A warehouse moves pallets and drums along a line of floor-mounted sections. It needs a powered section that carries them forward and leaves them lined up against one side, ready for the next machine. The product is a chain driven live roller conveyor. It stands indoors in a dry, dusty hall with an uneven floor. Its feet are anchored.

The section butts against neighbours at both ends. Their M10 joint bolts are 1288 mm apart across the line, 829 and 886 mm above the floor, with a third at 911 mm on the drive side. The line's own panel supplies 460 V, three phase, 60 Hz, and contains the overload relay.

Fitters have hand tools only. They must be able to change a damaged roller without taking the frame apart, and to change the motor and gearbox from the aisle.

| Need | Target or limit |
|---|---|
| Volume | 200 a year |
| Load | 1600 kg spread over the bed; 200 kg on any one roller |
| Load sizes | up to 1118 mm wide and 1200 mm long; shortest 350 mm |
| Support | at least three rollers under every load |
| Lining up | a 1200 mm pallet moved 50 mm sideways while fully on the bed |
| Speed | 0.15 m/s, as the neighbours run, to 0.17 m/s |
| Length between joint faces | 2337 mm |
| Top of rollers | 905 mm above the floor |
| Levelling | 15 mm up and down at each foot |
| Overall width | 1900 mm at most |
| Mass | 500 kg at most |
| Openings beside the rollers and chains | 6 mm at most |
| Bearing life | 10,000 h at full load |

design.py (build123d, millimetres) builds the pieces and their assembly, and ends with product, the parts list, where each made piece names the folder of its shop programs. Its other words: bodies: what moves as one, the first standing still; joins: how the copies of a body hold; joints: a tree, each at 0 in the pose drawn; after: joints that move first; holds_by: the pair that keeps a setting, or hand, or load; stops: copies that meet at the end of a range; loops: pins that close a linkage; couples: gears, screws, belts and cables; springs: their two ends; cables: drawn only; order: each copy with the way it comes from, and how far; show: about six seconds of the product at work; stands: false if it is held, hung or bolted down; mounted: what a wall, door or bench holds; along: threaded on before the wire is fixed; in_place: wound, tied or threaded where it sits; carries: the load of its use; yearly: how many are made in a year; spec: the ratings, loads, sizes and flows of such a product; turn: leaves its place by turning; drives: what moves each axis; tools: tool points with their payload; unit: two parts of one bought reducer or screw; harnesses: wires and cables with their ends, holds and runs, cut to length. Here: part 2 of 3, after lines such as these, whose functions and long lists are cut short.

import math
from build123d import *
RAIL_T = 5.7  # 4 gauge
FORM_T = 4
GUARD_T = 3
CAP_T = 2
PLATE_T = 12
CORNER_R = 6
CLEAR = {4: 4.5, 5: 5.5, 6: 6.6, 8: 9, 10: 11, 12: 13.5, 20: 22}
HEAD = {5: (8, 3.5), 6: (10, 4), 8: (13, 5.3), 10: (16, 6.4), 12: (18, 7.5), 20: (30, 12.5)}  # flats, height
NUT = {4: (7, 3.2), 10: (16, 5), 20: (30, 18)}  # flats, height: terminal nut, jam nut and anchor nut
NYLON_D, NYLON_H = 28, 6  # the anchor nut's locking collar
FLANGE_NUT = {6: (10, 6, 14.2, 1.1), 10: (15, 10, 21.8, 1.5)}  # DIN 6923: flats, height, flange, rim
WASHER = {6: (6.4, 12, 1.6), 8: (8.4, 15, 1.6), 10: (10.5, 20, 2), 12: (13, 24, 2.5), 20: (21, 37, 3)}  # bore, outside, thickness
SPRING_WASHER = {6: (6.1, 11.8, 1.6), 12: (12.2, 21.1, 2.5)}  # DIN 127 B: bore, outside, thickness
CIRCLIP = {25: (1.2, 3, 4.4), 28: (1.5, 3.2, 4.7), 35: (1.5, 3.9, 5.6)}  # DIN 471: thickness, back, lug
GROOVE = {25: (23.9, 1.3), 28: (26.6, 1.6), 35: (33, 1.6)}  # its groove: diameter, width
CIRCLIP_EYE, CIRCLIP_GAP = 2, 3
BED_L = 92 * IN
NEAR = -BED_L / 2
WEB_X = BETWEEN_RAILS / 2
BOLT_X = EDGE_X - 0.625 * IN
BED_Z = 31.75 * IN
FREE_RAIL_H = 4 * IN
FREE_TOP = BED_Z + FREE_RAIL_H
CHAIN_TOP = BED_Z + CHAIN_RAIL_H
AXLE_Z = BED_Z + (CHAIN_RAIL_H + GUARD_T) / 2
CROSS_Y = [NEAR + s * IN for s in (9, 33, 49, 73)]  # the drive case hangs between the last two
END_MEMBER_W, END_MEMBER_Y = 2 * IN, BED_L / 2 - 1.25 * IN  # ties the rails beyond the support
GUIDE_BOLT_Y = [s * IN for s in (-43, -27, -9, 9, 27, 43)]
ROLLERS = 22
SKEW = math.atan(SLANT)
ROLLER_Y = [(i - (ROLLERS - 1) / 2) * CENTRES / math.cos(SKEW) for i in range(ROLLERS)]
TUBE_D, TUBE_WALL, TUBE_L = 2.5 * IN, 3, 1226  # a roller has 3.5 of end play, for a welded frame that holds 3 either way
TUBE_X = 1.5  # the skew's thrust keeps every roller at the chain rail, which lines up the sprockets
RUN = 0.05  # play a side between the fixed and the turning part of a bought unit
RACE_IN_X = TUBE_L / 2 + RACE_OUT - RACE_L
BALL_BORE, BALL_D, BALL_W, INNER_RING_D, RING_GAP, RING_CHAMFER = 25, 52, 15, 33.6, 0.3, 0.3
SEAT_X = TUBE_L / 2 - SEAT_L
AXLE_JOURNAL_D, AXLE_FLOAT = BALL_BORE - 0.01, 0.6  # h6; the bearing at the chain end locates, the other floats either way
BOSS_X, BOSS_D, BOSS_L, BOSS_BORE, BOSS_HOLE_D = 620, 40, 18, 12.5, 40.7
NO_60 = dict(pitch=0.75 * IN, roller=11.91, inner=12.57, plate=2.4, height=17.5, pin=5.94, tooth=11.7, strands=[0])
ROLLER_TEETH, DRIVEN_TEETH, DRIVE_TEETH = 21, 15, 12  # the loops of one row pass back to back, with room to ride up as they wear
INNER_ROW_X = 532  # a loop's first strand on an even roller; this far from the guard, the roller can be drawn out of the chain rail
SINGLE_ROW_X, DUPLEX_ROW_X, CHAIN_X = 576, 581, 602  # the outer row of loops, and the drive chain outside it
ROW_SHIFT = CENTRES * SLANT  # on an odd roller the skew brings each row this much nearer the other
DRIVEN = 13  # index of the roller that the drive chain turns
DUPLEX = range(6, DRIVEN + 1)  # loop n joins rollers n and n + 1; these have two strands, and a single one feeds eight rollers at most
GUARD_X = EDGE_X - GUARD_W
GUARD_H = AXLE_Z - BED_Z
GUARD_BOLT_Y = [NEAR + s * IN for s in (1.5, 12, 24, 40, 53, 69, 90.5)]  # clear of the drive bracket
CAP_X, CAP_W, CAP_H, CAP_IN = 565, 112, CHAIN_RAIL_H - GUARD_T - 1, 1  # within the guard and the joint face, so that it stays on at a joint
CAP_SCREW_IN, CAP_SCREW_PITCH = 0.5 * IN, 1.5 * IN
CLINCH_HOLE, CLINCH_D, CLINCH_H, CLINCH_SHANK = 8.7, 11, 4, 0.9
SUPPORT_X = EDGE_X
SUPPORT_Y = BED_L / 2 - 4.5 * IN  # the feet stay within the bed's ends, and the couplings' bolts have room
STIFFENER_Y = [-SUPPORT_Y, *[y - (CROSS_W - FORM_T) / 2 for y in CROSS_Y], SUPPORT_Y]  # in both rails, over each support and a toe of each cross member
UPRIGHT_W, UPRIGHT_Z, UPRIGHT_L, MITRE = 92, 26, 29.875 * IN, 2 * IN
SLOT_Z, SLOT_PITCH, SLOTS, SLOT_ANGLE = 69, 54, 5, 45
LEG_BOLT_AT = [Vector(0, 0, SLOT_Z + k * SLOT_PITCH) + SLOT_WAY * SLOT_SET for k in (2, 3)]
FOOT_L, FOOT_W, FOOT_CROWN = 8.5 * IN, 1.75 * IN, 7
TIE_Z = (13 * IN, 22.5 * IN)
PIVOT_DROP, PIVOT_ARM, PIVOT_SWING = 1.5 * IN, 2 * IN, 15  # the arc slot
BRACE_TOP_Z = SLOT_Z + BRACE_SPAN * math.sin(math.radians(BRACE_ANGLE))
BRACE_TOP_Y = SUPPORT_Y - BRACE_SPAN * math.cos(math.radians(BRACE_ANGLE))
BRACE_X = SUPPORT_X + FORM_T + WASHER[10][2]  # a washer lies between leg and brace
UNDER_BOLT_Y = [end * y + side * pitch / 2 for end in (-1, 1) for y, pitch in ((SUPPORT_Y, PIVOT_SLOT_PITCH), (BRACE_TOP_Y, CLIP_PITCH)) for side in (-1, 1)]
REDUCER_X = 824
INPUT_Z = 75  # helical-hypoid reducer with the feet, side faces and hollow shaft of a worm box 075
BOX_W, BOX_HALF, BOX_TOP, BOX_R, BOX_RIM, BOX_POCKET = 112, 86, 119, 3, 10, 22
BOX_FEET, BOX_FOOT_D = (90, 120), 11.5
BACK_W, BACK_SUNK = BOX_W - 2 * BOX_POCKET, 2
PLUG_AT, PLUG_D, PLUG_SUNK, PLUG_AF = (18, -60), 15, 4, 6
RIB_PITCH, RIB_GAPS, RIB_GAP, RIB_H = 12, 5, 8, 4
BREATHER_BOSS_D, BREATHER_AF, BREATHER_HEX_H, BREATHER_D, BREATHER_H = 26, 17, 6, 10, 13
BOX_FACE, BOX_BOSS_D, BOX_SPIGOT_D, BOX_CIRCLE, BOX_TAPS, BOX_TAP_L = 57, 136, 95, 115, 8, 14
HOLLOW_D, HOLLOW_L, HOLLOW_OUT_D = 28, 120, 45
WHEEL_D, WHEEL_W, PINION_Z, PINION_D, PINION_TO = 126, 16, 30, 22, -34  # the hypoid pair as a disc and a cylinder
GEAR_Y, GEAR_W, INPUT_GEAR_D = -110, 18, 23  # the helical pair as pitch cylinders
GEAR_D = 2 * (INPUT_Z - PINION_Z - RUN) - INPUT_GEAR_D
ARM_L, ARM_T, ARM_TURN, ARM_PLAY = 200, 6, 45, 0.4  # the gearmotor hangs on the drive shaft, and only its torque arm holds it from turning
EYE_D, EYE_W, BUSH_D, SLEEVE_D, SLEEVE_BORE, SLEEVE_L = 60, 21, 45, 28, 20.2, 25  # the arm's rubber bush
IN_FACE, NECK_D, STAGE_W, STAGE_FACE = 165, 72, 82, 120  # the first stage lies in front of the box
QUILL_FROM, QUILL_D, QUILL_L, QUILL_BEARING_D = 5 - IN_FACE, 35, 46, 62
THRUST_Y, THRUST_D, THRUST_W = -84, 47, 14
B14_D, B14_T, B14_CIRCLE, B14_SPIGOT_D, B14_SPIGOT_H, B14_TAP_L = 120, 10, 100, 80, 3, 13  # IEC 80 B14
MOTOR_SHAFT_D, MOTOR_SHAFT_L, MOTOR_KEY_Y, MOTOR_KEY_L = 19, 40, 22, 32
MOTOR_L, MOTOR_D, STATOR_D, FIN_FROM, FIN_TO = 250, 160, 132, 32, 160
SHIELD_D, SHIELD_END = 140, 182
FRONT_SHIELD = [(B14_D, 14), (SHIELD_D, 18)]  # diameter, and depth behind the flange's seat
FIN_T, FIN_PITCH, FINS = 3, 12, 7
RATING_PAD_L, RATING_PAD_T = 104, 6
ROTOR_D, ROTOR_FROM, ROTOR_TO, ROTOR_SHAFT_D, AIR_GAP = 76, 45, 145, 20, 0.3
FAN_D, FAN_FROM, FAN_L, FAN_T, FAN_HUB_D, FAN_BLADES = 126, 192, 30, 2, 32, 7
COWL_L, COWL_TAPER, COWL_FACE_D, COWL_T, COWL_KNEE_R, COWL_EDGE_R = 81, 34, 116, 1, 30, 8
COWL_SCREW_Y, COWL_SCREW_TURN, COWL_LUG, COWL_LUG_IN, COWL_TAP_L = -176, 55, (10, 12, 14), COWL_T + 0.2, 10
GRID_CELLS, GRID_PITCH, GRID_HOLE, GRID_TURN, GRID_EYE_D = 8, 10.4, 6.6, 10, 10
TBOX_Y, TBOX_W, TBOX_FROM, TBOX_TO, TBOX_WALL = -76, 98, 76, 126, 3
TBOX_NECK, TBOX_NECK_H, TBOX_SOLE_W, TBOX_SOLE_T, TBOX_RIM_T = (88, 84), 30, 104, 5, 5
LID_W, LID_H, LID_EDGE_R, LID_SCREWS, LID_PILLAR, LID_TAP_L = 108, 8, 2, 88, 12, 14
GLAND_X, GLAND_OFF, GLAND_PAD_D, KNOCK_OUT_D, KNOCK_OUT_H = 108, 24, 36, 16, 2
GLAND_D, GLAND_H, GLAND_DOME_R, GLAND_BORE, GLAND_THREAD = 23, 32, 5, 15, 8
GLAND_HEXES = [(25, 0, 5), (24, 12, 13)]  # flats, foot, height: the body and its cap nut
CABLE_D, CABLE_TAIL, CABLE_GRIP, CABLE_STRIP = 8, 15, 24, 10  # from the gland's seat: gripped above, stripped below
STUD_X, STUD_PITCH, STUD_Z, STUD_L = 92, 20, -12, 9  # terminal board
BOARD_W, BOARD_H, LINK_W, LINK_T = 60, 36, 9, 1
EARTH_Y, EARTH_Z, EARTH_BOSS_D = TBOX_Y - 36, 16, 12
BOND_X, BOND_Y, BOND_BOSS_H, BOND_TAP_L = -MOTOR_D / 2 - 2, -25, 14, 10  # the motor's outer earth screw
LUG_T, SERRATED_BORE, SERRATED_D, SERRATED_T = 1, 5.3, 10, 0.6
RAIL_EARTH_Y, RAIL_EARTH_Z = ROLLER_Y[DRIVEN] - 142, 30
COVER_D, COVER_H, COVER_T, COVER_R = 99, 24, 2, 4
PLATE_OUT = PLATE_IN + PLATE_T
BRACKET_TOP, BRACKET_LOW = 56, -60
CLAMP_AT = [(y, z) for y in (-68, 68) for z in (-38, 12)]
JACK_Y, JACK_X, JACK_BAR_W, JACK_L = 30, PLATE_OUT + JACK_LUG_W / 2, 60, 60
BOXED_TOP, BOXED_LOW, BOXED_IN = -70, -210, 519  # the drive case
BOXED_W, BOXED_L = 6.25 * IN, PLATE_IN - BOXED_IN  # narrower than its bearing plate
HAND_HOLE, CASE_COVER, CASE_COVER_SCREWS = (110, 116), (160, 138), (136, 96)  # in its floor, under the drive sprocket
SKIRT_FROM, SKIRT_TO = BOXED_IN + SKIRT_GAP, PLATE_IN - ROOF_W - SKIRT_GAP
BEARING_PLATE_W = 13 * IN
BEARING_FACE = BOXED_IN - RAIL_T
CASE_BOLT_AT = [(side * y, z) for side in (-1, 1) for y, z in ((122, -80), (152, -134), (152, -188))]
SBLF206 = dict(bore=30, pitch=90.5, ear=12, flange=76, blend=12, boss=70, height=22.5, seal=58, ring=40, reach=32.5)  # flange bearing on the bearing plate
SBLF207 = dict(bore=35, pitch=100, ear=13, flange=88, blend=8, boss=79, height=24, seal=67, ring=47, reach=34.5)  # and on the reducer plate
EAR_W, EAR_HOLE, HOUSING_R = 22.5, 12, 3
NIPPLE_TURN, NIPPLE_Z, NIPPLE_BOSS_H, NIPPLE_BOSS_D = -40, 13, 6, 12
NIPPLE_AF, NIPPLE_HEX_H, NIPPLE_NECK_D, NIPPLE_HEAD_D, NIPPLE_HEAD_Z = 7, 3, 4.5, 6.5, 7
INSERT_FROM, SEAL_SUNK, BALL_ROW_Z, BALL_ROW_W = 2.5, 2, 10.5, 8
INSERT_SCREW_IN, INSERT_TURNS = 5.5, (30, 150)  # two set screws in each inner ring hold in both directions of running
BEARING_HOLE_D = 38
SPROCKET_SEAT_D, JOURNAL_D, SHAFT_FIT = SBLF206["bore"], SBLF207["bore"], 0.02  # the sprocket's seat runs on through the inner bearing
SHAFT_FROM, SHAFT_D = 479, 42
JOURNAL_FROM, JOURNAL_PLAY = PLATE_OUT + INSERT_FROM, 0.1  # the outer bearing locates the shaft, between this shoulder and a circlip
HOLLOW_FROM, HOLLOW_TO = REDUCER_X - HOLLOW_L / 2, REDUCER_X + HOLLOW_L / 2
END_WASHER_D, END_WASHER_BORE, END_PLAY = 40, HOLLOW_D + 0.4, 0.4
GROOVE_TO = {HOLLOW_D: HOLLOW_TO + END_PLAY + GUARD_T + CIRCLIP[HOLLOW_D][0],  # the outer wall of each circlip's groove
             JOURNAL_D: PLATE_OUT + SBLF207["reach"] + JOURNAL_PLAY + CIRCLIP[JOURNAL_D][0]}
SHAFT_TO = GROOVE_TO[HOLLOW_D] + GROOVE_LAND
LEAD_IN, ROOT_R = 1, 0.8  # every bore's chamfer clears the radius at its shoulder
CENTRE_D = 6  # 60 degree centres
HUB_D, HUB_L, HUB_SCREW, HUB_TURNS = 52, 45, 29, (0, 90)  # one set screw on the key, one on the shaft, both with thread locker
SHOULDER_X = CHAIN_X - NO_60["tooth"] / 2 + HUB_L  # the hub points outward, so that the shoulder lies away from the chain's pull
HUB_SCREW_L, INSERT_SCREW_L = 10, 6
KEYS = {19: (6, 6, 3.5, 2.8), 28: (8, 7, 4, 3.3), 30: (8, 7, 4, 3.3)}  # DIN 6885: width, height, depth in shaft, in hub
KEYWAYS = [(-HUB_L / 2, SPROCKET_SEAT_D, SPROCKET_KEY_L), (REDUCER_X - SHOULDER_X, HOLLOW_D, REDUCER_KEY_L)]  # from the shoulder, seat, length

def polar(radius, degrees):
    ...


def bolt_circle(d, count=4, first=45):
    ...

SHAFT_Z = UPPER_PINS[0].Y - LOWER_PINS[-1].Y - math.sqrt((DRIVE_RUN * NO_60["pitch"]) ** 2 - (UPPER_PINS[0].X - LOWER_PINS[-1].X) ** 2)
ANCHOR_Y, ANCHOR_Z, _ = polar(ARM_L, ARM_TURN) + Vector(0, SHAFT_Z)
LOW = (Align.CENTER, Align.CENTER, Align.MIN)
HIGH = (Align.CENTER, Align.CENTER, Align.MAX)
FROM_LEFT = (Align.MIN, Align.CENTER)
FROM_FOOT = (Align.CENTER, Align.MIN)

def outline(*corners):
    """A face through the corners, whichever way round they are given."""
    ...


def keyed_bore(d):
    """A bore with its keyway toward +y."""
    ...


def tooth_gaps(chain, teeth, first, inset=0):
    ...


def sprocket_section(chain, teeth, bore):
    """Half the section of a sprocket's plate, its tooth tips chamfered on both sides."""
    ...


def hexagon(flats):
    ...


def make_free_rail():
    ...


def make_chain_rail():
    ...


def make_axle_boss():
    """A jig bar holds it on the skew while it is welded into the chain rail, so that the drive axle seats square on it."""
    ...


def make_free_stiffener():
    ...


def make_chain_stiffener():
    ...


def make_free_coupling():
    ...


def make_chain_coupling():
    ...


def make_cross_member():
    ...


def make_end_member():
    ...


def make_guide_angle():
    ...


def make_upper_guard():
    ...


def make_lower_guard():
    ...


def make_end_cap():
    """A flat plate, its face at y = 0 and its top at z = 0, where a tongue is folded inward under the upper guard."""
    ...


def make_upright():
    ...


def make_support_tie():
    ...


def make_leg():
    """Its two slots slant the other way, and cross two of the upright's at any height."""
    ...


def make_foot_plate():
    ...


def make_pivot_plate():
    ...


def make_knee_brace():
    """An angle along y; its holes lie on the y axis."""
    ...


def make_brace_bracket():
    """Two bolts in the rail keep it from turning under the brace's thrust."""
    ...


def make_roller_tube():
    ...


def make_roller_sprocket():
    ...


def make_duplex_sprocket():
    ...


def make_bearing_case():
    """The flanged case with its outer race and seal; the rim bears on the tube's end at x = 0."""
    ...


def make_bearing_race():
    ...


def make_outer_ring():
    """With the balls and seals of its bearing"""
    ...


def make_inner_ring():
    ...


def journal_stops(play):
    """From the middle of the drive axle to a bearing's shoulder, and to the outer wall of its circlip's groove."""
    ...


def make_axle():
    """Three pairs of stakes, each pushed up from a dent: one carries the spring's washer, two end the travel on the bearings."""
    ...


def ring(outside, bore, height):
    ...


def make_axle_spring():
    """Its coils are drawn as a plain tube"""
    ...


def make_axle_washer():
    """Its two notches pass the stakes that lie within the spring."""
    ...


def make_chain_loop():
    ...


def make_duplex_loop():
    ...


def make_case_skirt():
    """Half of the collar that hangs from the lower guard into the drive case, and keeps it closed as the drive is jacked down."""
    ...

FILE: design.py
def make_bearing_plate():
    with BuildPart() as part:
        with BuildSketch(Plane.YZ):
            with Locations((0, BOXED_LOW)):
                RectangleRounded(BEARING_PLATE_W, BOXED_TOP - BOXED_LOW, CORNER_R, align=FROM_FOOT)
            with Locations(CASE_BOLT_AT):
                Circle(CLEAR[6] / 2, mode=Mode.SUBTRACT)
            with Locations((0, SHAFT_Z)):
                Circle(BEARING_HOLE_D / 2, mode=Mode.SUBTRACT)
                with GridLocations(SBLF206["pitch"], 0, 2, 1):
                    Circle(CLEAR[10] / 2, mode=Mode.SUBTRACT)
        extrude(amount=RAIL_T)
    return part.part


def shaft_section():
    """Half the drive shaft's section, from the sprocket's shoulder."""
    steps = [(SHAFT_FROM, SHOULDER_X, SPROCKET_SEAT_D - SHAFT_FIT), (SHOULDER_X, JOURNAL_FROM, SHAFT_D),
             (JOURNAL_FROM, HOLLOW_FROM, JOURNAL_D - SHAFT_FIT), (HOLLOW_FROM, SHAFT_TO, HOLLOW_D - SHAFT_FIT)]
    sprocket_seat, body, journal, reducer_seat = ([(x - SHOULDER_X, d / 2) for x in (start, end)] for start, end, d in steps)
    with BuildSketch() as half:
        add(outline((SHAFT_FROM - SHOULDER_X, 0), *sprocket_seat, *body, *journal, *reducer_seat, (SHAFT_TO - SHOULDER_X, 0)))
        for nose, root, shoulder in ((*sprocket_seat, body[0]), (*journal[::-1], body[1]), (*reducer_seat[::-1], None)):
            chamfer(half.vertices().sort_by_distance(nose)[0], LEAD_IN)
            fillet(half.vertices().sort_by_distance(root)[0], ROOT_R)
            if shoulder:
                chamfer(half.vertices().sort_by_distance(shoulder)[0], LEAD_IN / 2)
        for d, wall in GROOVE_TO.items():
            root, width = GROOVE[d]
            with Locations((wall - SHOULDER_X, root / 2)):
                Rectangle(width, d, align=(Align.MAX, Align.MIN), mode=Mode.SUBTRACT)
    return half.sketch


def make_drive_shaft():
    """Its origin is the sprocket's shoulder."""
    with BuildPart() as part:
        revolve(shaft_section(), Axis.X)
        for x, d, length in KEYWAYS:
            width, height, depth, _ = KEYS[d]
            with BuildSketch(Plane.XY.offset(d / 2 - depth)), Locations((x, 0)):
                SlotOverall(length, width)
            extrude(amount=height, mode=Mode.SUBTRACT)
        with Locations(Plane.YZ.offset(SHAFT_FROM - SHOULDER_X), Plane.ZY.offset(SHOULDER_X - SHAFT_TO)):
            Cone(CENTRE_D / 2, 0, CENTRE_D / 2 / math.tan(math.radians(30)), align=LOW, mode=Mode.SUBTRACT)
    return part.part


def make_drive_sprocket():
    face, bore = NO_60["tooth"] / 2, SPROCKET_SEAT_D / 2
    with BuildPart() as part:
        with BuildSketch() as half:
            add(sprocket_section(NO_60, DRIVE_TEETH, SPROCKET_SEAT_D))
            with Locations((face, bore)):
                Rectangle(HUB_L, HUB_D / 2 - bore, align=(Align.MAX, Align.MIN))
            chamfer(half.vertices().group_by(Axis.X)[0], LEAD_IN)
            chamfer(half.vertices().sort_by_distance((face, bore))[0], LEAD_IN)
            fillet(half.vertices().sort_by_distance((-face, HUB_D / 2))[0], ROOT_R)
        revolve(axis=Axis.X)
        extrude(Plane.YZ * tooth_gaps(NO_60, DRIVE_TEETH, 270), NO_60["tooth"], both=True, mode=Mode.SUBTRACT)
        extrude(Plane.YZ * keyed_bore(SPROCKET_SEAT_D), HUB_L, both=True, mode=Mode.SUBTRACT)
        with Locations([Location((face - HUB_SCREW, 0, 0), (turn, 0, 0)) for turn in HUB_TURNS]):
            Cylinder(8 / 2, HUB_D, align=LOW, mode=Mode.SUBTRACT)  # M8
    return part.part


def make_end_washer():
    return ring(END_WASHER_D, END_WASHER_BORE, GUARD_T)


def make_key(d, length):
    width, height, _, _ = KEYS[d]
    with BuildPart() as part:
        with BuildSketch():
            SlotOverall(length, width)
        extrude(amount=height)
    return part.part


def make_flange_bearing(size):
    """A round housing with two small ears, its seat at z = 0."""
    nipple_seat = size["boss"] / 2 + NIPPLE_BOSS_H
    nipple = Plane(polar(nipple_seat, NIPPLE_TURN) + Vector(0, 0, NIPPLE_Z), x_dir=(0, 0, 1), z_dir=polar(1, NIPPLE_TURN))
    with BuildPart() as part:
        with BuildSketch() as flange:
            Circle(size["flange"] / 2)
            SlotCenterToCenter(size["pitch"], EAR_W)
            fillet(flange.vertices().sort_by_distance((0, 0, 0))[:4], size["blend"])
            with GridLocations(size["pitch"], 0, 2, 1):
                Circle(EAR_HOLE / 2, mode=Mode.SUBTRACT)
        extrude(amount=size["ear"])
        Cylinder(size["boss"] / 2, size["height"], align=LOW)
        fillet(part.edges().sort_by(Axis.Z)[-1], HOUSING_R)
        extrude(nipple * hexagon(NIPPLE_AF), NIPPLE_HEX_H)  # grease nipple on its boss
        with Locations(nipple):
            Cylinder(NIPPLE_BOSS_D / 2, nipple_seat - size["seal"] / 2, align=HIGH)
            Cylinder(NIPPLE_NECK_D / 2, NIPPLE_HEAD_Z, align=LOW)
            with Locations((0, 0, NIPPLE_HEAD_Z)):
                Sphere(NIPPLE_HEAD_D / 2, -60, 60)
        with Locations((0, 0, size["height"])):
            CounterBoreHole(size["ring"] / 2 + RUN, size["seal"] / 2, SEAL_SUNK)
        with Locations((0, 0, BALL_ROW_Z)):
            Cylinder(size["ring"] / 2 + BALL_ROW_W + RUN, BALL_ROW_W + 2 * RUN, mode=Mode.SUBTRACT)
    return part.part


def make_bearing_insert(size):
    """The long inner ring, tapped for two set screws; its row of balls is drawn as a plain band"""
    with BuildPart() as part:
        with Locations((0, 0, size["reach"])):
            Cylinder(size["ring"] / 2, size["reach"] - INSERT_FROM, align=HIGH)
        with Locations((0, 0, BALL_ROW_Z)):
            Cylinder(size["ring"] / 2 + BALL_ROW_W, BALL_ROW_W)
        Hole(size["bore"] / 2)
        chamfer(part.edges().group_by(Axis.Z)[0], LEAD_IN)
        chamfer(part.edges().group_by(Axis.Z)[-1], LEAD_IN / 2)
        with Locations([Plane((0, 0, size["reach"] - INSERT_SCREW_IN), z_dir=polar(1, turn)) for turn in INSERT_TURNS]):
            Cylinder(6 / 2, size["ring"], align=LOW, mode=Mode.SUBTRACT)  # M6
    return part.part


# ---------------------------------------------------------------- reducer and motor


def input_shaft(play=0):
    """The quill for the motor's shaft with its locating bearing and the first stage's pinion, or with play the room that they turn in."""
    with BuildPart() as part, Locations(Plane.XZ.offset(play - QUILL_FROM)), Locations((0, INPUT_Z)):
        Cylinder(QUILL_D / 2 + play, QUILL_L + 2 * play, align=HIGH)
        Cylinder(INPUT_GEAR_D / 2 + play, GEAR_Y + GEAR_W - QUILL_FROM + 2 * play, align=HIGH)
        with Locations((0, 0, -QUILL_L / 2)):
            Cylinder(QUILL_BEARING_D / 2 + play, THRUST_W + 2 * play, align=HIGH)
    return part.part


def pinion_shaft(play=0):
    """The hypoid pinion with the first stage's wheel and its locating bearing, or their room."""
    with BuildPart() as part:
        for y, d, length in ((GEAR_Y, PINION_D, PINION_TO - GEAR_Y), (GEAR_Y, GEAR_D, GEAR_W), (THRUST_Y, THRUST_D, THRUST_W)):
            with Locations(Plane.XZ.offset(play - y)), Locations((0, PINION_Z)):
                Cylinder(d / 2 + play, length + 2 * play, align=HIGH)
    return part.part


def crown_wheel(play=0):
    """The hypoid wheel on the output shaft, or their room."""
    with BuildPart() as part, Locations(Plane.YZ):
        Cylinder(HOLLOW_OUT_D / 2 + play, HOLLOW_L)
        with Locations((0, 0, (PINION_D + WHEEL_W) / 2 + RUN)):
            Cylinder(WHEEL_D / 2 + play, WHEEL_W + 2 * play)
    return part.part


def make_reducer_housing():
    """Its origin is the middle of the hollow shaft (along x); the pinion and the input lie above it, along y."""
    height, middle = BOX_HALF + BOX_TOP, (BOX_TOP - BOX_HALF) / 2
    input_face = Plane.XZ.offset(IN_FACE).shift_origin((0, -IN_FACE, INPUT_Z))
    with BuildPart() as part:
        with BuildSketch(Plane.YZ), Locations((0, middle)):
            RectangleRounded(2 * BOX_HALF, height, BOX_R)
        extrude(amount=BOX_W / 2, both=True)
        with BuildSketch(Plane.YZ.offset(-BOX_W / 2), Plane.YZ.offset(BOX_W / 2 - BOX_POCKET)), Locations((0, middle)):
            RectangleRounded(2 * (BOX_HALF - BOX_RIM), height - 2 * BOX_RIM, CORNER_R)
            Rectangle(BOX_HALF, height)  # leaves a foot at each corner
        extrude(amount=BOX_POCKET, mode=Mode.SUBTRACT)
        with Locations((0, 0, BOX_TOP)):  # the smooth back lies below the feet
            Box(BACK_W, 2 * BOX_HALF, BACK_SUNK, align=HIGH, mode=Mode.SUBTRACT)
        with BuildSketch(Plane.XY.offset(BOX_TOP - BACK_SUNK)), Locations(PLUG_AT):  # sunk oil plug
            Circle(PLUG_D / 2)
        extrude(amount=-PLUG_SUNK, mode=Mode.SUBTRACT)
        extrude(Pos(*PLUG_AT, BOX_TOP - BACK_SUNK) * hexagon(PLUG_AF), -2 * PLUG_SUNK, mode=Mode.SUBTRACT)
        with Locations((0, 0, -BOX_HALF)), GridLocations(RIB_PITCH, 0, RIB_GAPS, 1):  # cooling ribs
            Box(RIB_GAP, 2 * BOX_HALF, 2 * RIB_H, mode=Mode.SUBTRACT)
        with Locations((0, 0, BOX_TOP), (0, 0, -BOX_HALF)), GridLocations(*BOX_FEET, 2, 2):
            Cylinder(BOX_FOOT_D / 2, 2 * BOX_RIM, mode=Mode.SUBTRACT)
        with Locations(Plane.YZ):
            Cylinder(BOX_BOSS_D / 2, 2 * BOX_FACE)
            Cylinder(BOX_SPIGOT_D / 2, HOLLOW_L)
        with BuildSketch(Plane.XZ.offset(BOX_HALF)), Locations((0, (INPUT_Z + PINION_Z) / 2)):  # case of the first stage
            SlotCenterToCenter(INPUT_Z - PINION_Z, STAGE_W, rotation=90)
        extrude(amount=STAGE_FACE - BOX_HALF)
        fillet(part.edges().group_by(Axis.Y)[0], BOX_R)
        with Locations(input_face):
            Cylinder(NECK_D / 2, IN_FACE - STAGE_FACE, align=HIGH)
            Cylinder(B14_D / 2, B14_T, align=HIGH)
            Cylinder(B14_SPIGOT_D / 2 + SHAFT_FIT, B14_SPIGOT_H + 1, align=HIGH, mode=Mode.SUBTRACT)
            Cylinder(QUILL_D / 2 + RUN, B14_T, align=HIGH, mode=Mode.SUBTRACT)
        for room in (input_shaft, pinion_shaft, crown_wheel):
            add(room(RUN), mode=Mode.SUBTRACT)
        with BuildSketch(input_face), Locations(bolt_circle(B14_CIRCLE)):
            Circle(CLEAR[6] / 2)
        extrude(amount=-B14_T, mode=Mode.SUBTRACT)
        with BuildSketch(Plane.YZ.offset(BOX_FACE), Plane.YZ.offset(BOX_TAP_L - BOX_FACE)), PolarLocations(BOX_CIRCLE / 2, BOX_TAPS):
            Circle(8 / 2)  # M8
        extrude(amount=-BOX_TAP_L, mode=Mode.SUBTRACT)
        with BuildSketch(Plane.XY.offset(BOX_TOP)):  # breather on its boss
            Circle(BREATHER_BOSS_D / 2)
        extrude(amount=-BACK_SUNK)
        extrude(Pos(0, 0, BOX_TOP) * hexagon(BREATHER_AF), BREATHER_HEX_H)
        with Locations((0, 0, BOX_TOP)):
            Cylinder(BREATHER_D / 2, BREATHER_H, align=LOW)
    return part.part


def make_reducer_wheel():
    with BuildPart() as part:
        add(crown_wheel())
        with Locations(Plane.YZ):
            Hole(HOLLOW_D / 2)
        chamfer(part.edges().filter_by(GeomType.CIRCLE).group_by(SortBy.RADIUS)[0], LEAD_IN)
        extrude(Plane.YZ * keyed_bore(HOLLOW_D), HOLLOW_L, both=True, mode=Mode.SUBTRACT)
    return part.part


def make_reducer_pinion():
    return pinion_shaft()


def make_reducer_input():
    with BuildPart() as part:
        add(input_shaft())
        extrude(Plane.XZ.offset(-QUILL_FROM) * Pos(0, INPUT_Z) * keyed_bore(MOTOR_SHAFT_D), -MOTOR_SHAFT_L, mode=Mode.SUBTRACT)
    return part.part


def make_shaft_cover():
    with BuildPart() as part:
        Cylinder(COVER_D / 2, COVER_H, align=LOW)
        fillet(part.edges().sort_by(Axis.Z)[-1], COVER_R)
        Cylinder(BOX_BOSS_D / 2, COVER_T, align=LOW)
        Cylinder(COVER_D / 2 - COVER_T, COVER_H - COVER_T, align=LOW, mode=Mode.SUBTRACT)
        with PolarLocations(BOX_CIRCLE / 2, 4):
            Hole(CLEAR[8] / 2)
    return part.part


def make_torque_arm():
    """Its ring sits on the reducer's spigot; the eye lies on the x axis."""
    touch = math.degrees(math.acos((BOX_BOSS_D - EYE_D) / 2 / ARM_L))
    root, neck = polar(BOX_BOSS_D / 2, touch), polar(EYE_D / 2, touch) + Vector(ARM_L, 0)
    with BuildPart() as part:
        with BuildSketch():
            with BuildLine():
                mirror(Line(root, neck), Plane.XZ)
                ThreePointArc(root, (-BOX_BOSS_D / 2, 0), (root.X, -root.Y))
                ThreePointArc(neck, (ARM_L + EYE_D / 2, 0), (neck.X, -neck.Y))
            make_face()
        extrude(amount=ARM_T, dir=(0, 0, 1))
        with Locations((ARM_L, 0)):
            Cylinder(EYE_D / 2 - ARM_T / 2, EYE_W, align=LOW)
            Hole(BUSH_D / 2)
        Hole((BOX_SPIGOT_D + ARM_PLAY) / 2)
        with PolarLocations(BOX_CIRCLE / 2, BOX_TAPS):
            Hole(CLEAR[8] / 2)
    return part.part


def make_arm_bush():
    return ring(BUSH_D, SLEEVE_D, EYE_W)


def make_arm_sleeve():
    return ring(SLEEVE_D, SLEEVE_BORE, SLEEVE_L)


COWL_SCREW_AT = [Location((0, COWL_SCREW_Y, 0), (0, COWL_SCREW_TURN + 90 * k, 0)) * Pos(0, 0, MOTOR_D / 2) for k in range(4)]
LID_SCREW_AT = [(TBOX_Y + y * LID_SCREWS / 2, z * LID_SCREWS / 2) for y in (-1, 1) for z in (-1, 1)]
LINE_STUD_AT = [(TBOX_Y + k * STUD_PITCH, STUD_Z) for k in (1, 0, -1)]
STAR_STUD_AT = [(y, z - STUD_PITCH) for y, z in LINE_STUD_AT]
GLAND_AT = (GLAND_X, TBOX_Y + GLAND_OFF, LID_W / 2)


def terminal_room():
    """The inside of the terminal box and its lid, with a pillar for each screw."""
    with BuildSketch() as room:
        Rectangle(TBOX_W - 2 * TBOX_WALL, TBOX_W - 2 * TBOX_WALL)
        with GridLocations(LID_SCREWS, LID_SCREWS, 2, 2):
            RectangleRounded(LID_PILLAR, LID_PILLAR, LID_PILLAR / 4, mode=Mode.SUBTRACT)
    return room.sketch


def make_motor_case():
    """Its origin is the middle of the flange's seat; the shaft points along +y, the terminal box along +x."""
    stator, shield = STATOR_D / 2, SHIELD_D / 2
    box_floor, box_mouth = (Plane.YZ.shift_origin((0, TBOX_Y, 0)).offset(x) for x in (TBOX_FROM, TBOX_TO))
    with BuildPart() as part:
        revolve(outline((0, B14_SPIGOT_H), (B14_SPIGOT_D / 2, B14_SPIGOT_H), (B14_SPIGOT_D / 2, 0), (B14_D / 2, 0), *[(d / 2, -y) for d, y in FRONT_SHIELD],
                        (shield, -FIN_FROM), (stator, -FIN_FROM), (stator, -FIN_TO), (shield, -FIN_TO), (shield, -SHIELD_END), (0, -SHIELD_END)), Axis.Y)
        with BuildSketch(Plane.XZ.offset(FIN_FROM)):  # cooling fins
            with GridLocations(FIN_PITCH, 0, FINS, 1):
                Rectangle(FIN_T, MOTOR_D)
            with GridLocations(0, FIN_PITCH, 1, FINS):
                Rectangle(MOTOR_D, FIN_T)
            for turn in (45, -45):
                Rectangle(MOTOR_D, 3 * FIN_T, rotation=turn)
            Circle(MOTOR_D / 2 - COWL_T, mode=Mode.INTERSECT)
        extrude(amount=FIN_TO - FIN_FROM)
        with Locations((0, -(FIN_FROM + FIN_TO) / 2, MOTOR_D / 2)):  # pad of the rating plate
            Box(4 * FIN_PITCH + FIN_T, RATING_PAD_L, RATING_PAD_T, align=HIGH)
        with Locations(COWL_SCREW_AT), Locations((0, 0, -COWL_LUG_IN)):  # lugs for the cowl
            Box(*COWL_LUG, align=HIGH)
            Cylinder(4 / 2, COWL_TAP_L, align=HIGH, mode=Mode.SUBTRACT)  # M4
        for plane, size, height in ((box_floor, TBOX_NECK, -TBOX_NECK_H), (box_floor, (TBOX_SOLE_W, TBOX_SOLE_W), TBOX_SOLE_T),
                                    (box_floor, (TBOX_W, TBOX_W), TBOX_TO - TBOX_FROM), (box_mouth, (LID_W, LID_W), -TBOX_RIM_T)):
            with BuildSketch(plane):  # terminal box: neck, sole, walls and rim
                RectangleRounded(*size, CORNER_R)
            extrude(amount=height)
        with BuildSketch(Plane.XY.offset(LID_W / 2)), Locations((GLAND_X, TBOX_Y)), GridLocations(0, 2 * GLAND_OFF, 1, 2):  # pads of the two entries
            Circle(GLAND_PAD_D / 2)
            Rectangle(TBOX_TO - GLAND_X, GLAND_PAD_D, align=FROM_LEFT)
        extrude(amount=(TBOX_W - LID_W) / 2)
        extrude(box_mouth * terminal_room(), TBOX_FROM + TBOX_WALL - TBOX_TO, mode=Mode.SUBTRACT)
        with Locations(GLAND_AT):
            Cylinder(20 / 2, GLAND_THREAD, align=HIGH, mode=Mode.SUBTRACT)  # M20 x 1.5
            with Locations((0, -2 * GLAND_OFF)):  # the second entry is still shut
                Cylinder(KNOCK_OUT_D / 2, KNOCK_OUT_H, align=HIGH, mode=Mode.SUBTRACT)
        with BuildSketch(Plane.YZ.offset(TBOX_TO)), Locations(LID_SCREW_AT):
            Circle(5 / 2)  # M5
        extrude(amount=-LID_TAP_L, mode=Mode.SUBTRACT)
        with Locations(Plane.YZ.offset(STUD_X)), Locations((EARTH_Y, EARTH_Z)):  # earth stud on its boss
            Cylinder(EARTH_BOSS_D / 2, STUD_X - TBOX_FROM, align=HIGH)
            Cylinder(4 / 2, STUD_L, align=LOW)  # M4
        with Locations(Plane.YZ.offset(BOND_X)), Locations((BOND_Y, 0)):  # outer earth boss
            Cylinder(EARTH_BOSS_D / 2, BOND_BOSS_H, align=LOW)
            Cylinder(5 / 2, BOND_TAP_L, align=LOW, mode=Mode.SUBTRACT)  # M5
        with BuildSketch(Plane.XZ), Locations(bolt_circle(B14_CIRCLE)):
            Circle(6 / 2)  # M6
        extrude(amount=B14_TAP_L, mode=Mode.SUBTRACT)
        with Locations(Plane.XZ.offset((ROTOR_FROM + ROTOR_TO) / 2)):
            Cylinder(ROTOR_D / 2 + AIR_GAP, ROTOR_TO - ROTOR_FROM + 4 * RUN, mode=Mode.SUBTRACT)
            Hole(ROTOR_SHAFT_D / 2 + RUN)
    return part.part


def make_motor_rotor():
    width, height, depth, _ = KEYS[MOTOR_SHAFT_D]
    nose, shaft, hub = (MOTOR_SHAFT_D - SHAFT_FIT) / 2, ROTOR_SHAFT_D / 2, FAN_HUB_D / 2
    with BuildPart() as part:
        revolve(outline((0, MOTOR_SHAFT_L), (nose, MOTOR_SHAFT_L), (nose, 0), (shaft, 0), (shaft, -ROTOR_FROM), (ROTOR_D / 2, -ROTOR_FROM),
                        (ROTOR_D / 2, -ROTOR_TO), (shaft, -ROTOR_TO), (shaft, -FAN_FROM), (FAN_D / 2, -FAN_FROM), (FAN_D / 2, -FAN_FROM - FAN_T),
                        (hub, -FAN_FROM - FAN_T), (hub, -FAN_FROM - FAN_L), (0, -FAN_FROM - FAN_L)), Axis.Y)
        with BuildSketch(Plane.XZ.offset(FAN_FROM)), PolarLocations(0, FAN_BLADES):
            Rectangle((FAN_D - FAN_T) / 2, FAN_T, align=FROM_LEFT)
        extrude(amount=FAN_L - FAN_T)
        with BuildSketch(Plane.XY.offset(MOTOR_SHAFT_D / 2 - depth)), Locations((0, MOTOR_KEY_Y)):
            SlotOverall(MOTOR_KEY_L, width, rotation=90)
        extrude(amount=height, mode=Mode.SUBTRACT)
    return part.part


def cowl_section(inset):
    """Half the section of the cowl's outside, or of the room within it."""
    rim, face = COWL_L - MOTOR_L, inset - MOTOR_L
    with BuildSketch() as half:
        add(outline((0, rim), (MOTOR_D / 2 - inset, rim), (MOTOR_D / 2 - inset, face + COWL_TAPER - inset / 2), (COWL_FACE_D / 2 - inset / 2, face), (0, face)))
        fillet(half.vertices().group_by(Axis.Y)[1], COWL_KNEE_R - inset)
        fillet(half.vertices().group_by(Axis.Y)[0].sort_by(Axis.X)[-1], COWL_EDGE_R - inset)
    return half.sketch


def make_fan_cowl():
    cells = [place.position for place in GridLocations(GRID_PITCH, GRID_PITCH, GRID_CELLS, GRID_CELLS)]
    with BuildPart() as part:
        revolve(cowl_section(0), Axis.Y)
        revolve(cowl_section(COWL_T), Axis.Y, mode=Mode.SUBTRACT)
        with BuildSketch(Plane.XZ.offset(MOTOR_L)):
            with Locations(Rot(0, 0, GRID_TURN)), Locations([cell for cell in cells if 1 < cell.length / GRID_PITCH < GRID_CELLS / 2]):
                Rectangle(GRID_HOLE, GRID_HOLE)
            Circle(GRID_EYE_D / 2)
        extrude(amount=-COWL_T, mode=Mode.SUBTRACT)
        with Locations(COWL_SCREW_AT):
            Cylinder(CLEAR[4] / 2, 4 * COWL_T, mode=Mode.SUBTRACT)
    return part.part


def make_terminal_lid():
    """Its gasket is drawn as part of it"""
    with BuildPart() as part:
        with BuildSketch():
            RectangleRounded(LID_W, LID_W, CORNER_R)
        extrude(amount=LID_H)
        fillet(part.edges().group_by(Axis.Z)[-1], LID_EDGE_R)
        extrude(terminal_room(), LID_H - TBOX_WALL, mode=Mode.SUBTRACT)
        with GridLocations(LID_SCREWS, LID_SCREWS, 2, 2):
            Hole(CLEAR[5] / 2)
    return part.part


def make_terminal_board():
    with BuildPart() as part:
        with BuildSketch(Plane.YZ.offset(STUD_X)), Locations((TBOX_Y, STUD_Z - STUD_PITCH / 2)):
            RectangleRounded(BOARD_W, BOARD_H, CORNER_R / 2)
        extrude(amount=TBOX_FROM + TBOX_WALL - STUD_X)
        with BuildSketch(Plane.YZ.offset(STUD_X)), Locations(STAR_STUD_AT[1]):  # star link
            SlotCenterToCenter(2 * STUD_PITCH, LINK_W)
        extrude(amount=LINK_T)
        with BuildSketch(Plane.YZ.offset(STUD_X)), Locations(STAR_STUD_AT):
            add(hexagon(NUT[4][0]))
        extrude(amount=LINK_T + NUT[4][1])
        with BuildSketch(Plane.YZ.offset(STUD_X)), Locations(LINE_STUD_AT + STAR_STUD_AT):
            Circle(4 / 2)  # M4
        extrude(amount=STUD_L)
    return part.part

def make_cable_gland():
    with BuildPart() as part:
        Cylinder(GLAND_D / 2, GLAND_H, align=LOW)
        fillet(part.edges().sort_by(Axis.Z)[-1], GLAND_DOME_R)
        for flats, foot, height in GLAND_HEXES:
            extrude(Pos(0, 0, foot) * hexagon(flats), height)
        Cylinder(20 / 2, GLAND_THREAD, align=HIGH)  # M20 x 1.5
        Hole(CABLE_D / 2)
        with Locations((0, 0, GLAND_H / 2)):
            Cylinder(GLAND_BORE / 2, GLAND_H, align=HIGH, mode=Mode.SUBTRACT)
    return part.part


# ---------------------------------------------------------------- fasteners


def hex_blank(flats, height):
    flat = flats / 2
    with BuildPart() as part:
        extrude(hexagon(flats), height)
        revolve(Plane.XZ * outline((0, 0), (0.97 * flat, 0), (1.2 * flat, 0.14 * flat), (1.2 * flat, height - 0.14 * flat), (0.97 * flat, height), (0, height)), mode=Mode.INTERSECT)
    return part.part


def make_bolt(d, length):
    with BuildPart() as part:
        Cylinder(d / 2, length, align=HIGH)
        chamfer(part.edges().sort_by(Axis.Z)[0], 0.6)
        add(hex_blank(*HEAD[d]))
    return part.part


def make_nut(d):
    with BuildPart() as part:
        add(hex_blank(*NUT[d]))
        Hole(d / 2)
    return part.part


def make_anchor_nut():
    with BuildPart() as part:
        add(hex_blank(*NUT[20]))
        Cylinder(NYLON_D / 2, NUT[20][1] + NYLON_H, align=LOW)
        fillet(part.edges().sort_by(Axis.Z)[-1], NYLON_H / 3)
        Hole(20 / 2)
    return part.part


def make_flange_nut(d):
    """The locking teeth under its flange are left plain"""
    flats, height, flange, rim = FLANGE_NUT[d]
    with BuildPart() as part:
        revolve(Plane.XZ * outline((0, 0), (flange / 2, 0), (flange / 2, rim), (d / 2, 2.5 * rim), (0, 2.5 * rim)))
        add(hex_blank(flats, height))
        Hole(d / 2)
    return part.part


def make_washer(d):
    bore, outside, thickness = WASHER[d]
    return ring(outside, bore, thickness)


def make_lock_washer():
    """Its teeth are left plain"""
    return ring(SERRATED_D, SERRATED_BORE, SERRATED_T)


def make_spring_washer(d):
    """A split ring, pressed flat by its bolt."""
    bore, outside, thickness = SPRING_WASHER[d]
    with BuildPart() as part:
        with BuildSketch():
            Circle(outside / 2)
            Circle(bore / 2, mode=Mode.SUBTRACT)
            Rectangle(outside, thickness / 2, align=FROM_LEFT, mode=Mode.SUBTRACT)
        extrude(amount=thickness)
    return part.part


def make_circlip(d):
    """It tapers from its back to the two eyes for the pliers."""
    (thickness, back, lug), (root, _) = CIRCLIP[d], GROOVE[d]
    with BuildPart() as part:
        with BuildSketch():
            with Locations((0, -back / 4)):
                Circle(root / 2 + 3 * back / 4)
            RectangleRounded(CIRCLIP_GAP + 2 * lug, root / 2 + lug, CIRCLIP_EYE, align=FROM_FOOT)
            Rectangle(CIRCLIP_GAP, root, align=FROM_FOOT, mode=Mode.SUBTRACT)
            Circle(root / 2, mode=Mode.SUBTRACT)
            with Locations((0, (root + lug) / 2)), GridLocations(CIRCLIP_GAP + lug, 0, 2, 1):
                Circle(CIRCLIP_EYE / 2, mode=Mode.SUBTRACT)
        extrude(amount=thickness)
    return part.part


def make_socket_screw(d, length, head_d, key):
    with BuildPart() as part:
        Cylinder(head_d / 2, d, align=LOW)
        chamfer(part.edges().sort_by(Axis.Z)[-1], d / 10)
        Cylinder(d / 2, length, align=HIGH)
        chamfer(part.edges().sort_by(Axis.Z)[0], 0.6)
        extrude(Pos(0, 0, d) * hexagon(key), -0.55 * d, mode=Mode.SUBTRACT)
    return part.part


def make_set_screw(d, length):
    with BuildPart() as part:
        Cylinder(d / 2, length, align=HIGH)
        chamfer(part.edges().sort_by(Axis.Z)[0], 0.6)
        extrude(hexagon(d / 2), -3, mode=Mode.SUBTRACT)
    return part.part


def make_pan_screw(d, length, head_d, head_h):
    with BuildPart() as part:
        Cylinder(head_d / 2, head_h, align=LOW)
        fillet(part.edges().sort_by(Axis.Z)[-1], head_h / 2)
        Cylinder(d / 2, length, align=HIGH)
        with Locations((0, 0, head_h)), PolarLocations(0, 2, angular_range=180):
            Box(d, d / 5, head_h, mode=Mode.SUBTRACT)
    return part.part


def make_clinch_nut():
    with BuildPart() as part:
        Cylinder(CLINCH_D / 2, CLINCH_H, align=LOW)
        Cylinder(CLINCH_HOLE / 2, CLINCH_SHANK, align=HIGH)
        Hole(6 / 2)
    return part.part


# ---------------------------------------------------------------- places

X, Y, Z = Vector(1, 0, 0), Vector(0, 1, 0), Vector(0, 0, 1)
ACROSS, ALONG = polar(1, math.degrees(SKEW)), polar(1, 90 + math.degrees(SKEW))  # along an axle, and square to it


def facing(point, way):
    """A place whose z points the given way."""
    return Plane(point, x_dir=X if abs(way.Y) > 0.9 else Y, z_dir=way).location


def raised(places, height):
    return [place * Pos(0, 0, height) for place in places]


def behind(place, grip):
    """Where the nut sits for a washer's place."""
    return place * Location((0, 0, -grip), (180, 0, 0))


HALF_TURN = Rot(0, 0, 180)
ROLLER_AT = [Location((0, y, AXLE_Z), math.degrees(SKEW)) for y in ROLLER_Y]
NUMBERS = range(1, ROLLERS + 1)
SPRUNG = [n for n in NUMBERS if n != DRIVEN + 1]
LOOP_ROW = {n: 0 if n % 2 else 1 for n in NUMBERS[:-1]}
SINGLE = [n for n in LOOP_ROW if n not in DUPLEX]
DUPLEX_SEATS = sorted((n + end, LOOP_ROW[n]) for n in DUPLEX for end in (0, 1))
SPROCKET_AT = {(n, row): place * Pos(x + inward * ROW_SHIFT * (n % 2), 0, 0) for n, place in zip(NUMBERS, ROLLER_AT)
               for row, x, inward in ((0, INNER_ROW_X, 1), (1, DUPLEX_ROW_X if (n, 1) in DUPLEX_SEATS else SINGLE_ROW_X, -1))}
SINGLE_SEATS = [seat for seat in SPROCKET_AT if seat not in DUPLEX_SEATS]
TUBE_AT = [ROLLER_AT[n - 1] * Pos(TUBE_X, 0, 0) for n in SPRUNG]
TUBE_END_AT = [place * turn * Pos(TUBE_L / 2, 0, 0) for place in TUBE_AT for turn in (HALF_TURN, Location())]
AXLE_AT = [place * HALF_TURN for place in TUBE_AT]
FREE_RAIL_AT = HALF_TURN * Pos(WEB_X, 0, BED_Z)
CHAIN_RAIL_AT = Pos(WEB_X, 0, BED_Z)
RAIL_END_AT = [Pos(0, end * (BED_L - RAIL_T) / 2, 0) for end in (-1, 1)]
CAP_AT = [Pos(CAP_X, 0, CHAIN_TOP) * turn * Pos(0, NEAR + CAP_IN, 0) for turn in (Location(), HALF_TURN)]
CORNERS = [(side, end) for end in (-1, 1) for side in (-1, 1)]
LEG_AT = [Location((side * SUPPORT_X, end * SUPPORT_Y, 0), 90 + 90 * side) for side, end in CORNERS]
CLIP_AT = [Location((side * BRACE_X, end * BRACE_TOP_Y, BED_Z), 90 + 90 * side) for side, end in CORNERS]
BRACE_ENDS = [(Vector(side * BRACE_X, end * SUPPORT_Y, SLOT_Z), Vector(side * BRACE_X, end * BRACE_TOP_Y, BRACE_TOP_Z)) for side, end in CORNERS]
BRACE_AT = [Plane((low + top) / 2, x_dir=X.cross(low - top) * end, z_dir=X * side).location for (low, top), (side, end) in zip(BRACE_ENDS, CORNERS)]
DRIVE_AT = ROLLER_AT[DRIVEN]
DRIVE_TUBE_AT = DRIVE_AT * Pos(TUBE_X, 0, 0)
BALL_BEARING_AT = [DRIVE_TUBE_AT * facing(X * side * SEAT_X, X * side) for side in (-1, 1)]
AXLE_CIRCLIP_AT = [DRIVE_TUBE_AT * facing(X * side * journal_stops(play)[1], -X * side) for side, play in ((-1, AXLE_FLOAT), (1, 0))]
BOSS_AT = DRIVE_AT * facing((BOSS_X, 0, 0), X)
AXLE_SCREW_AT = BOSS_AT * Pos(0, 0, BOSS_L)
SKIRT_AT = [DRIVE_AT * Location((x, 0, -GUARD_H), turn) for x, turn in ((SKIRT_FROM, 0), (SKIRT_TO, 180))]
SHAFT_AT = DRIVE_AT * Pos(0, 0, SHAFT_Z)
DRIVE_SPROCKET_AT = SHAFT_AT * Pos(CHAIN_X, 0, 0) * HALF_TURN
HOUSING_AT = SHAFT_AT * facing((BEARING_FACE, 0, 0), -X) * HALF_TURN
OUTER_HOUSING_AT = SHAFT_AT * facing((PLATE_OUT, 0, 0), X)
FLANGE_BEARINGS = [(HOUSING_AT, SBLF206, RAIL_T), (OUTER_HOUSING_AT, SBLF207, PLATE_T)]  # place, size, and the plate under it
CASE_COVER_AT = DRIVE_AT * Pos(BOXED_IN + BOXED_L / 2, 0, BOXED_LOW - CAP_T)
REDUCER_AT = SHAFT_AT * Pos(REDUCER_X, 0, 0)
ARM_AT = REDUCER_AT * facing((-BOX_FACE, 0, 0), -X) * Rot(0, 0, -ARM_TURN)
SPACER_AT = DRIVE_AT * facing((PLATE_OUT, ANCHOR_Y, ANCHOR_Z), X)
MOTOR_AT = REDUCER_AT * Pos(0, -IN_FACE, INPUT_Z)

# M10 bolts with a washer and a serrated flange nut: the washer's place, and what the bolt grips
BOLTED = {
    "legs": [(leg * facing(at - X * FORM_T, -X), 2 * FORM_T) for leg in LEG_AT for at in LEG_BOLT_AT],
    "pivots": [(leg * facing((-RAIL_T, 0, BED_Z - PIVOT_DROP - arm), -X), RAIL_T + FORM_T) for leg in LEG_AT for arm in (0, PIVOT_ARM)],
    "braces": [(facing(point + X * side * GUARD_T, X * side), GUARD_T + under)
               for ends, (side, _) in zip(BRACE_ENDS, CORNERS) for point, under in zip(ends, (WASHER[10][2] + 2 * FORM_T, RAIL_T))],
    "rails": [(facing((side * BOLT_X, y, BED_Z - RAIL_T), -Z), 2 * RAIL_T) for side in (-1, 1) for y in UNDER_BOLT_Y],
    "guard": [(facing((BOLT_X, y, CHAIN_TOP + GUARD_T), Z), GUARD_T + RAIL_T) for y in GUARD_BOLT_Y],
    "guide": [(facing((-BOLT_X, y, FREE_TOP + FORM_T), Z), FORM_T + RAIL_T) for y in GUIDE_BOLT_Y],
}
M10_SETS = [(use, place, grip) for use, sets in BOLTED.items() for place, grip in sets]
M10_AT = [place for _, place, _ in M10_SETS]
BRACE_WASHER_AT = [leg * facing((-FORM_T, 0, SLOT_Z), -X) for leg in LEG_AT]
CAP_SCREW_AT = [cap * Pos(side * CAP_SCREW_PITCH / 2, CAP_SCREW_IN - CAP_IN, GUARD_T) for cap in CAP_AT for side in (-1, 1)]
CLAMP_BOLT_AT = [DRIVE_AT * facing((PLATE_OUT, y, z), X) for y, z in CLAMP_AT]
CASE_SCREW_AT = [CASE_COVER_AT * facing(place.position, -Z) for place in GridLocations(*CASE_COVER_SCREWS, 2, 2)]
CLINCH_AT = [behind(place, CAP_T + sheet) for places, sheet in ((CAP_SCREW_AT, GUARD_T), (CASE_SCREW_AT, FORM_T)) for place in places]
ARM_BOLT_AT = [ARM_AT * Pos(p + Z * ARM_T) for p in bolt_circle(BOX_CIRCLE, BOX_TAPS)]
EAR_SETS = [(place * Pos(side * size["pitch"] / 2, 0, size["ear"]), size["ear"] + plate) for place, size, plate in FLANGE_BEARINGS for side in (-1, 1)]
EAR_BOLT_AT = [place for place, _ in EAR_SETS]
M10_NUT_AT = [behind(place, grip) for *_, place, grip in M10_SETS + EAR_SETS]
PLATE_BOLT_AT = [DRIVE_AT * facing((BEARING_FACE, y, z), -X) for y, z in CASE_BOLT_AT]
JACK_AT = [DRIVE_AT * Pos(JACK_X, end * JACK_Y, BRACKET_TOP + PLATE_T) for end in (-1, 1)]
MOTOR_BOLT_AT = [MOTOR_AT * facing((p.X, B14_T, p.Y), Y) for p in bolt_circle(B14_CIRCLE)]
EARTH_SCREW_AT = [MOTOR_AT * facing((BOND_X, BOND_Y, 0), -X), CHAIN_RAIL_AT * facing((RAIL_T, RAIL_EARTH_Y, RAIL_EARTH_Z), X)]
COVER_AT = REDUCER_AT * facing((BOX_FACE, 0, 0), X)
COVER_BOLT_AT = [COVER_AT * Pos(p + Z * COVER_T) for p in bolt_circle(BOX_CIRCLE, first=0)]


def key_floor(d):
    return d / 2 - KEYS[d][2]


HUB_SCREW_AT = [DRIVE_SPROCKET_AT * Location((NO_60["tooth"] / 2 - HUB_SCREW, 0, 0), (turn, 0, 0)) * Pos(0, 0, tip + HUB_SCREW_L)
                for turn, tip in zip(HUB_TURNS, (key_floor(SPROCKET_SEAT_D) + KEYS[SPROCKET_SEAT_D][1], (SPROCKET_SEAT_D - SHAFT_FIT) / 2))]
INSERT_SCREW_AT = [place * Rot(0, 0, turn) * facing(((size["bore"] - SHAFT_FIT) / 2 + INSERT_SCREW_L, 0, size["reach"] - INSERT_SCREW_IN), X)
                   for place, size, _ in FLANGE_BEARINGS for turn in INSERT_TURNS]

if __name__ == "__main__":
    free_coupling, chain_coupling, cross_member, end_cap = make_free_coupling(), make_chain_coupling(), make_cross_member(), make_end_cap()
    free_stiffener, chain_stiffener = make_free_stiffener(), make_chain_stiffener()
    upright, support_tie, leg, foot_plate = make_upright(), make_support_tie(), make_leg(), make_foot_plate()
    pivot_plate, knee_brace, brace_bracket = make_pivot_plate(), make_knee_brace(), make_brace_bracket()
    roller_tube, roller_sprocket, chain_loop = make_roller_tube(), make_roller_sprocket(), make_chain_loop()
    bearing_case, bearing_race, case_skirt = make_bearing_case(), make_bearing_race(), make_case_skirt()
    duplex_sprocket, duplex_loop = make_duplex_sprocket(), make_duplex_loop()
    outer_ring, inner_ring, axle_circlip = make_outer_ring(), make_inner_ring(), make_circlip(BALL_BORE)
    axle, axle_spring, axle_washer = make_axle(), make_axle_spring(), make_axle_washer()
    bolt = {size: make_bolt(*size) for size in ((5, 8), (6, 12), (6, 20), (8, 12), (8, 20), (10, 30), (10, 35), (10, 40), (10, JACK_L), (12, 30), (20, 100))}
    nut, washer = {d: make_flange_nut(d) for d in FLANGE_NUT}, {d: make_washer(d) for d in WASHER}
    spring_washer = {d: make_spring_washer(d) for d in SPRING_WASHER}
    jam_nut, terminal_nut, clinch_nut, lock_washer = make_nut(10), make_nut(4), make_clinch_nut(), make_lock_washer()
    hub_screw, insert_screw = make_set_screw(8, HUB_SCREW_L), make_set_screw(6, INSERT_SCREW_L)
    cowl_screw, lid_screw = make_pan_screw(4, 8, 8, 3.1), make_pan_screw(5, 20, 9.5, 3.7)

    assembly = Compound(children=[
        FREE_RAIL_AT * make_free_rail(),  # Free rail-1
        CHAIN_RAIL_AT * make_chain_rail(),  # Chain rail-1
        BOSS_AT * make_axle_boss(),  # Axle boss-1
        *[FREE_RAIL_AT * place * free_coupling for place in RAIL_END_AT[::-1]],  # Free coupling
        *[CHAIN_RAIL_AT * place * chain_coupling for place in RAIL_END_AT],  # Chain coupling
        *[Pos(0, y, BED_Z) * cross_member for y in CROSS_Y],  # Cross member
        Pos(0, END_MEMBER_Y, BED_Z) * make_end_member(),  # End member-1
        *[Pos(0, y, 0) * FREE_RAIL_AT * free_stiffener for y in STIFFENER_Y],  # Free stiffener
        *[Pos(0, y, 0) * CHAIN_RAIL_AT * chain_stiffener for y in STIFFENER_Y],  # Chain stiffener
        FREE_RAIL_AT * Pos(0, 0, FREE_RAIL_H) * make_guide_angle(),  # Guide angle-1
        Pos(GUARD_X, 0, BED_Z) * make_lower_guard(),  # Lower guard-1
        Pos(GUARD_X, 0, CHAIN_TOP + GUARD_T) * make_upper_guard(),  # Upper guard-1
        *[place * end_cap for place in CAP_AT],  # End cap
        *[place * washer[6] for place in CAP_SCREW_AT + CASE_SCREW_AT + PLATE_BOLT_AT],  # Washer M6
        *[place * bolt[6, 12] for place in raised(CAP_SCREW_AT + CASE_SCREW_AT, WASHER[6][2])],  # Cap screw
        *[place * clinch_nut for place in CLINCH_AT],  # Clinch nut

        *[place * Pos(0, 0, UPRIGHT_Z) * upright for place in LEG_AT],  # Upright
        *[Pos(0, end * SUPPORT_Y, z) * support_tie for end in (-1, 1) for z in TIE_Z],  # Support tie
        *[place * Pos(-FORM_T, 0, RAIL_T) * leg for place in LEG_AT],  # Leg
        *[place * Pos(FOOT_W / 2 - FORM_T, 0, 0) * foot_plate for place in LEG_AT],  # Foot plate
        *[place * Pos(-RAIL_T, 0, BED_Z) * pivot_plate for place in LEG_AT],  # Pivot plate
        *[place * knee_brace for place in BRACE_AT],  # Knee brace
        *[place * brace_bracket for place in CLIP_AT],  # Brace bracket
        *[place * washer[10] for place in M10_AT + EAR_BOLT_AT + BRACE_WASHER_AT + JACK_AT],  # Washer M10
        *[place * bolt[10, 30] for place in raised(M10_AT, WASHER[10][2])],  # Bolt M10
        *[place * nut[10] for place in M10_NUT_AT],  # Nut M10

        *[place * roller_tube for place in TUBE_AT],  # Roller tube
        *[SPROCKET_AT[seat] * roller_sprocket for seat in SINGLE_SEATS],  # Roller sprocket
        *[SPROCKET_AT[seat] * duplex_sprocket for seat in DUPLEX_SEATS],  # Duplex sprocket
        *[place * bearing_case for place in TUBE_END_AT],  # Bearing case
        *[place * bearing_race for place in TUBE_END_AT],  # Bearing race
        *[place * axle for place in AXLE_AT],  # Axle
        *[place * facing((-RACE_IN_X, 0, 0), X) * axle_spring for place in AXLE_AT],  # Axle spring
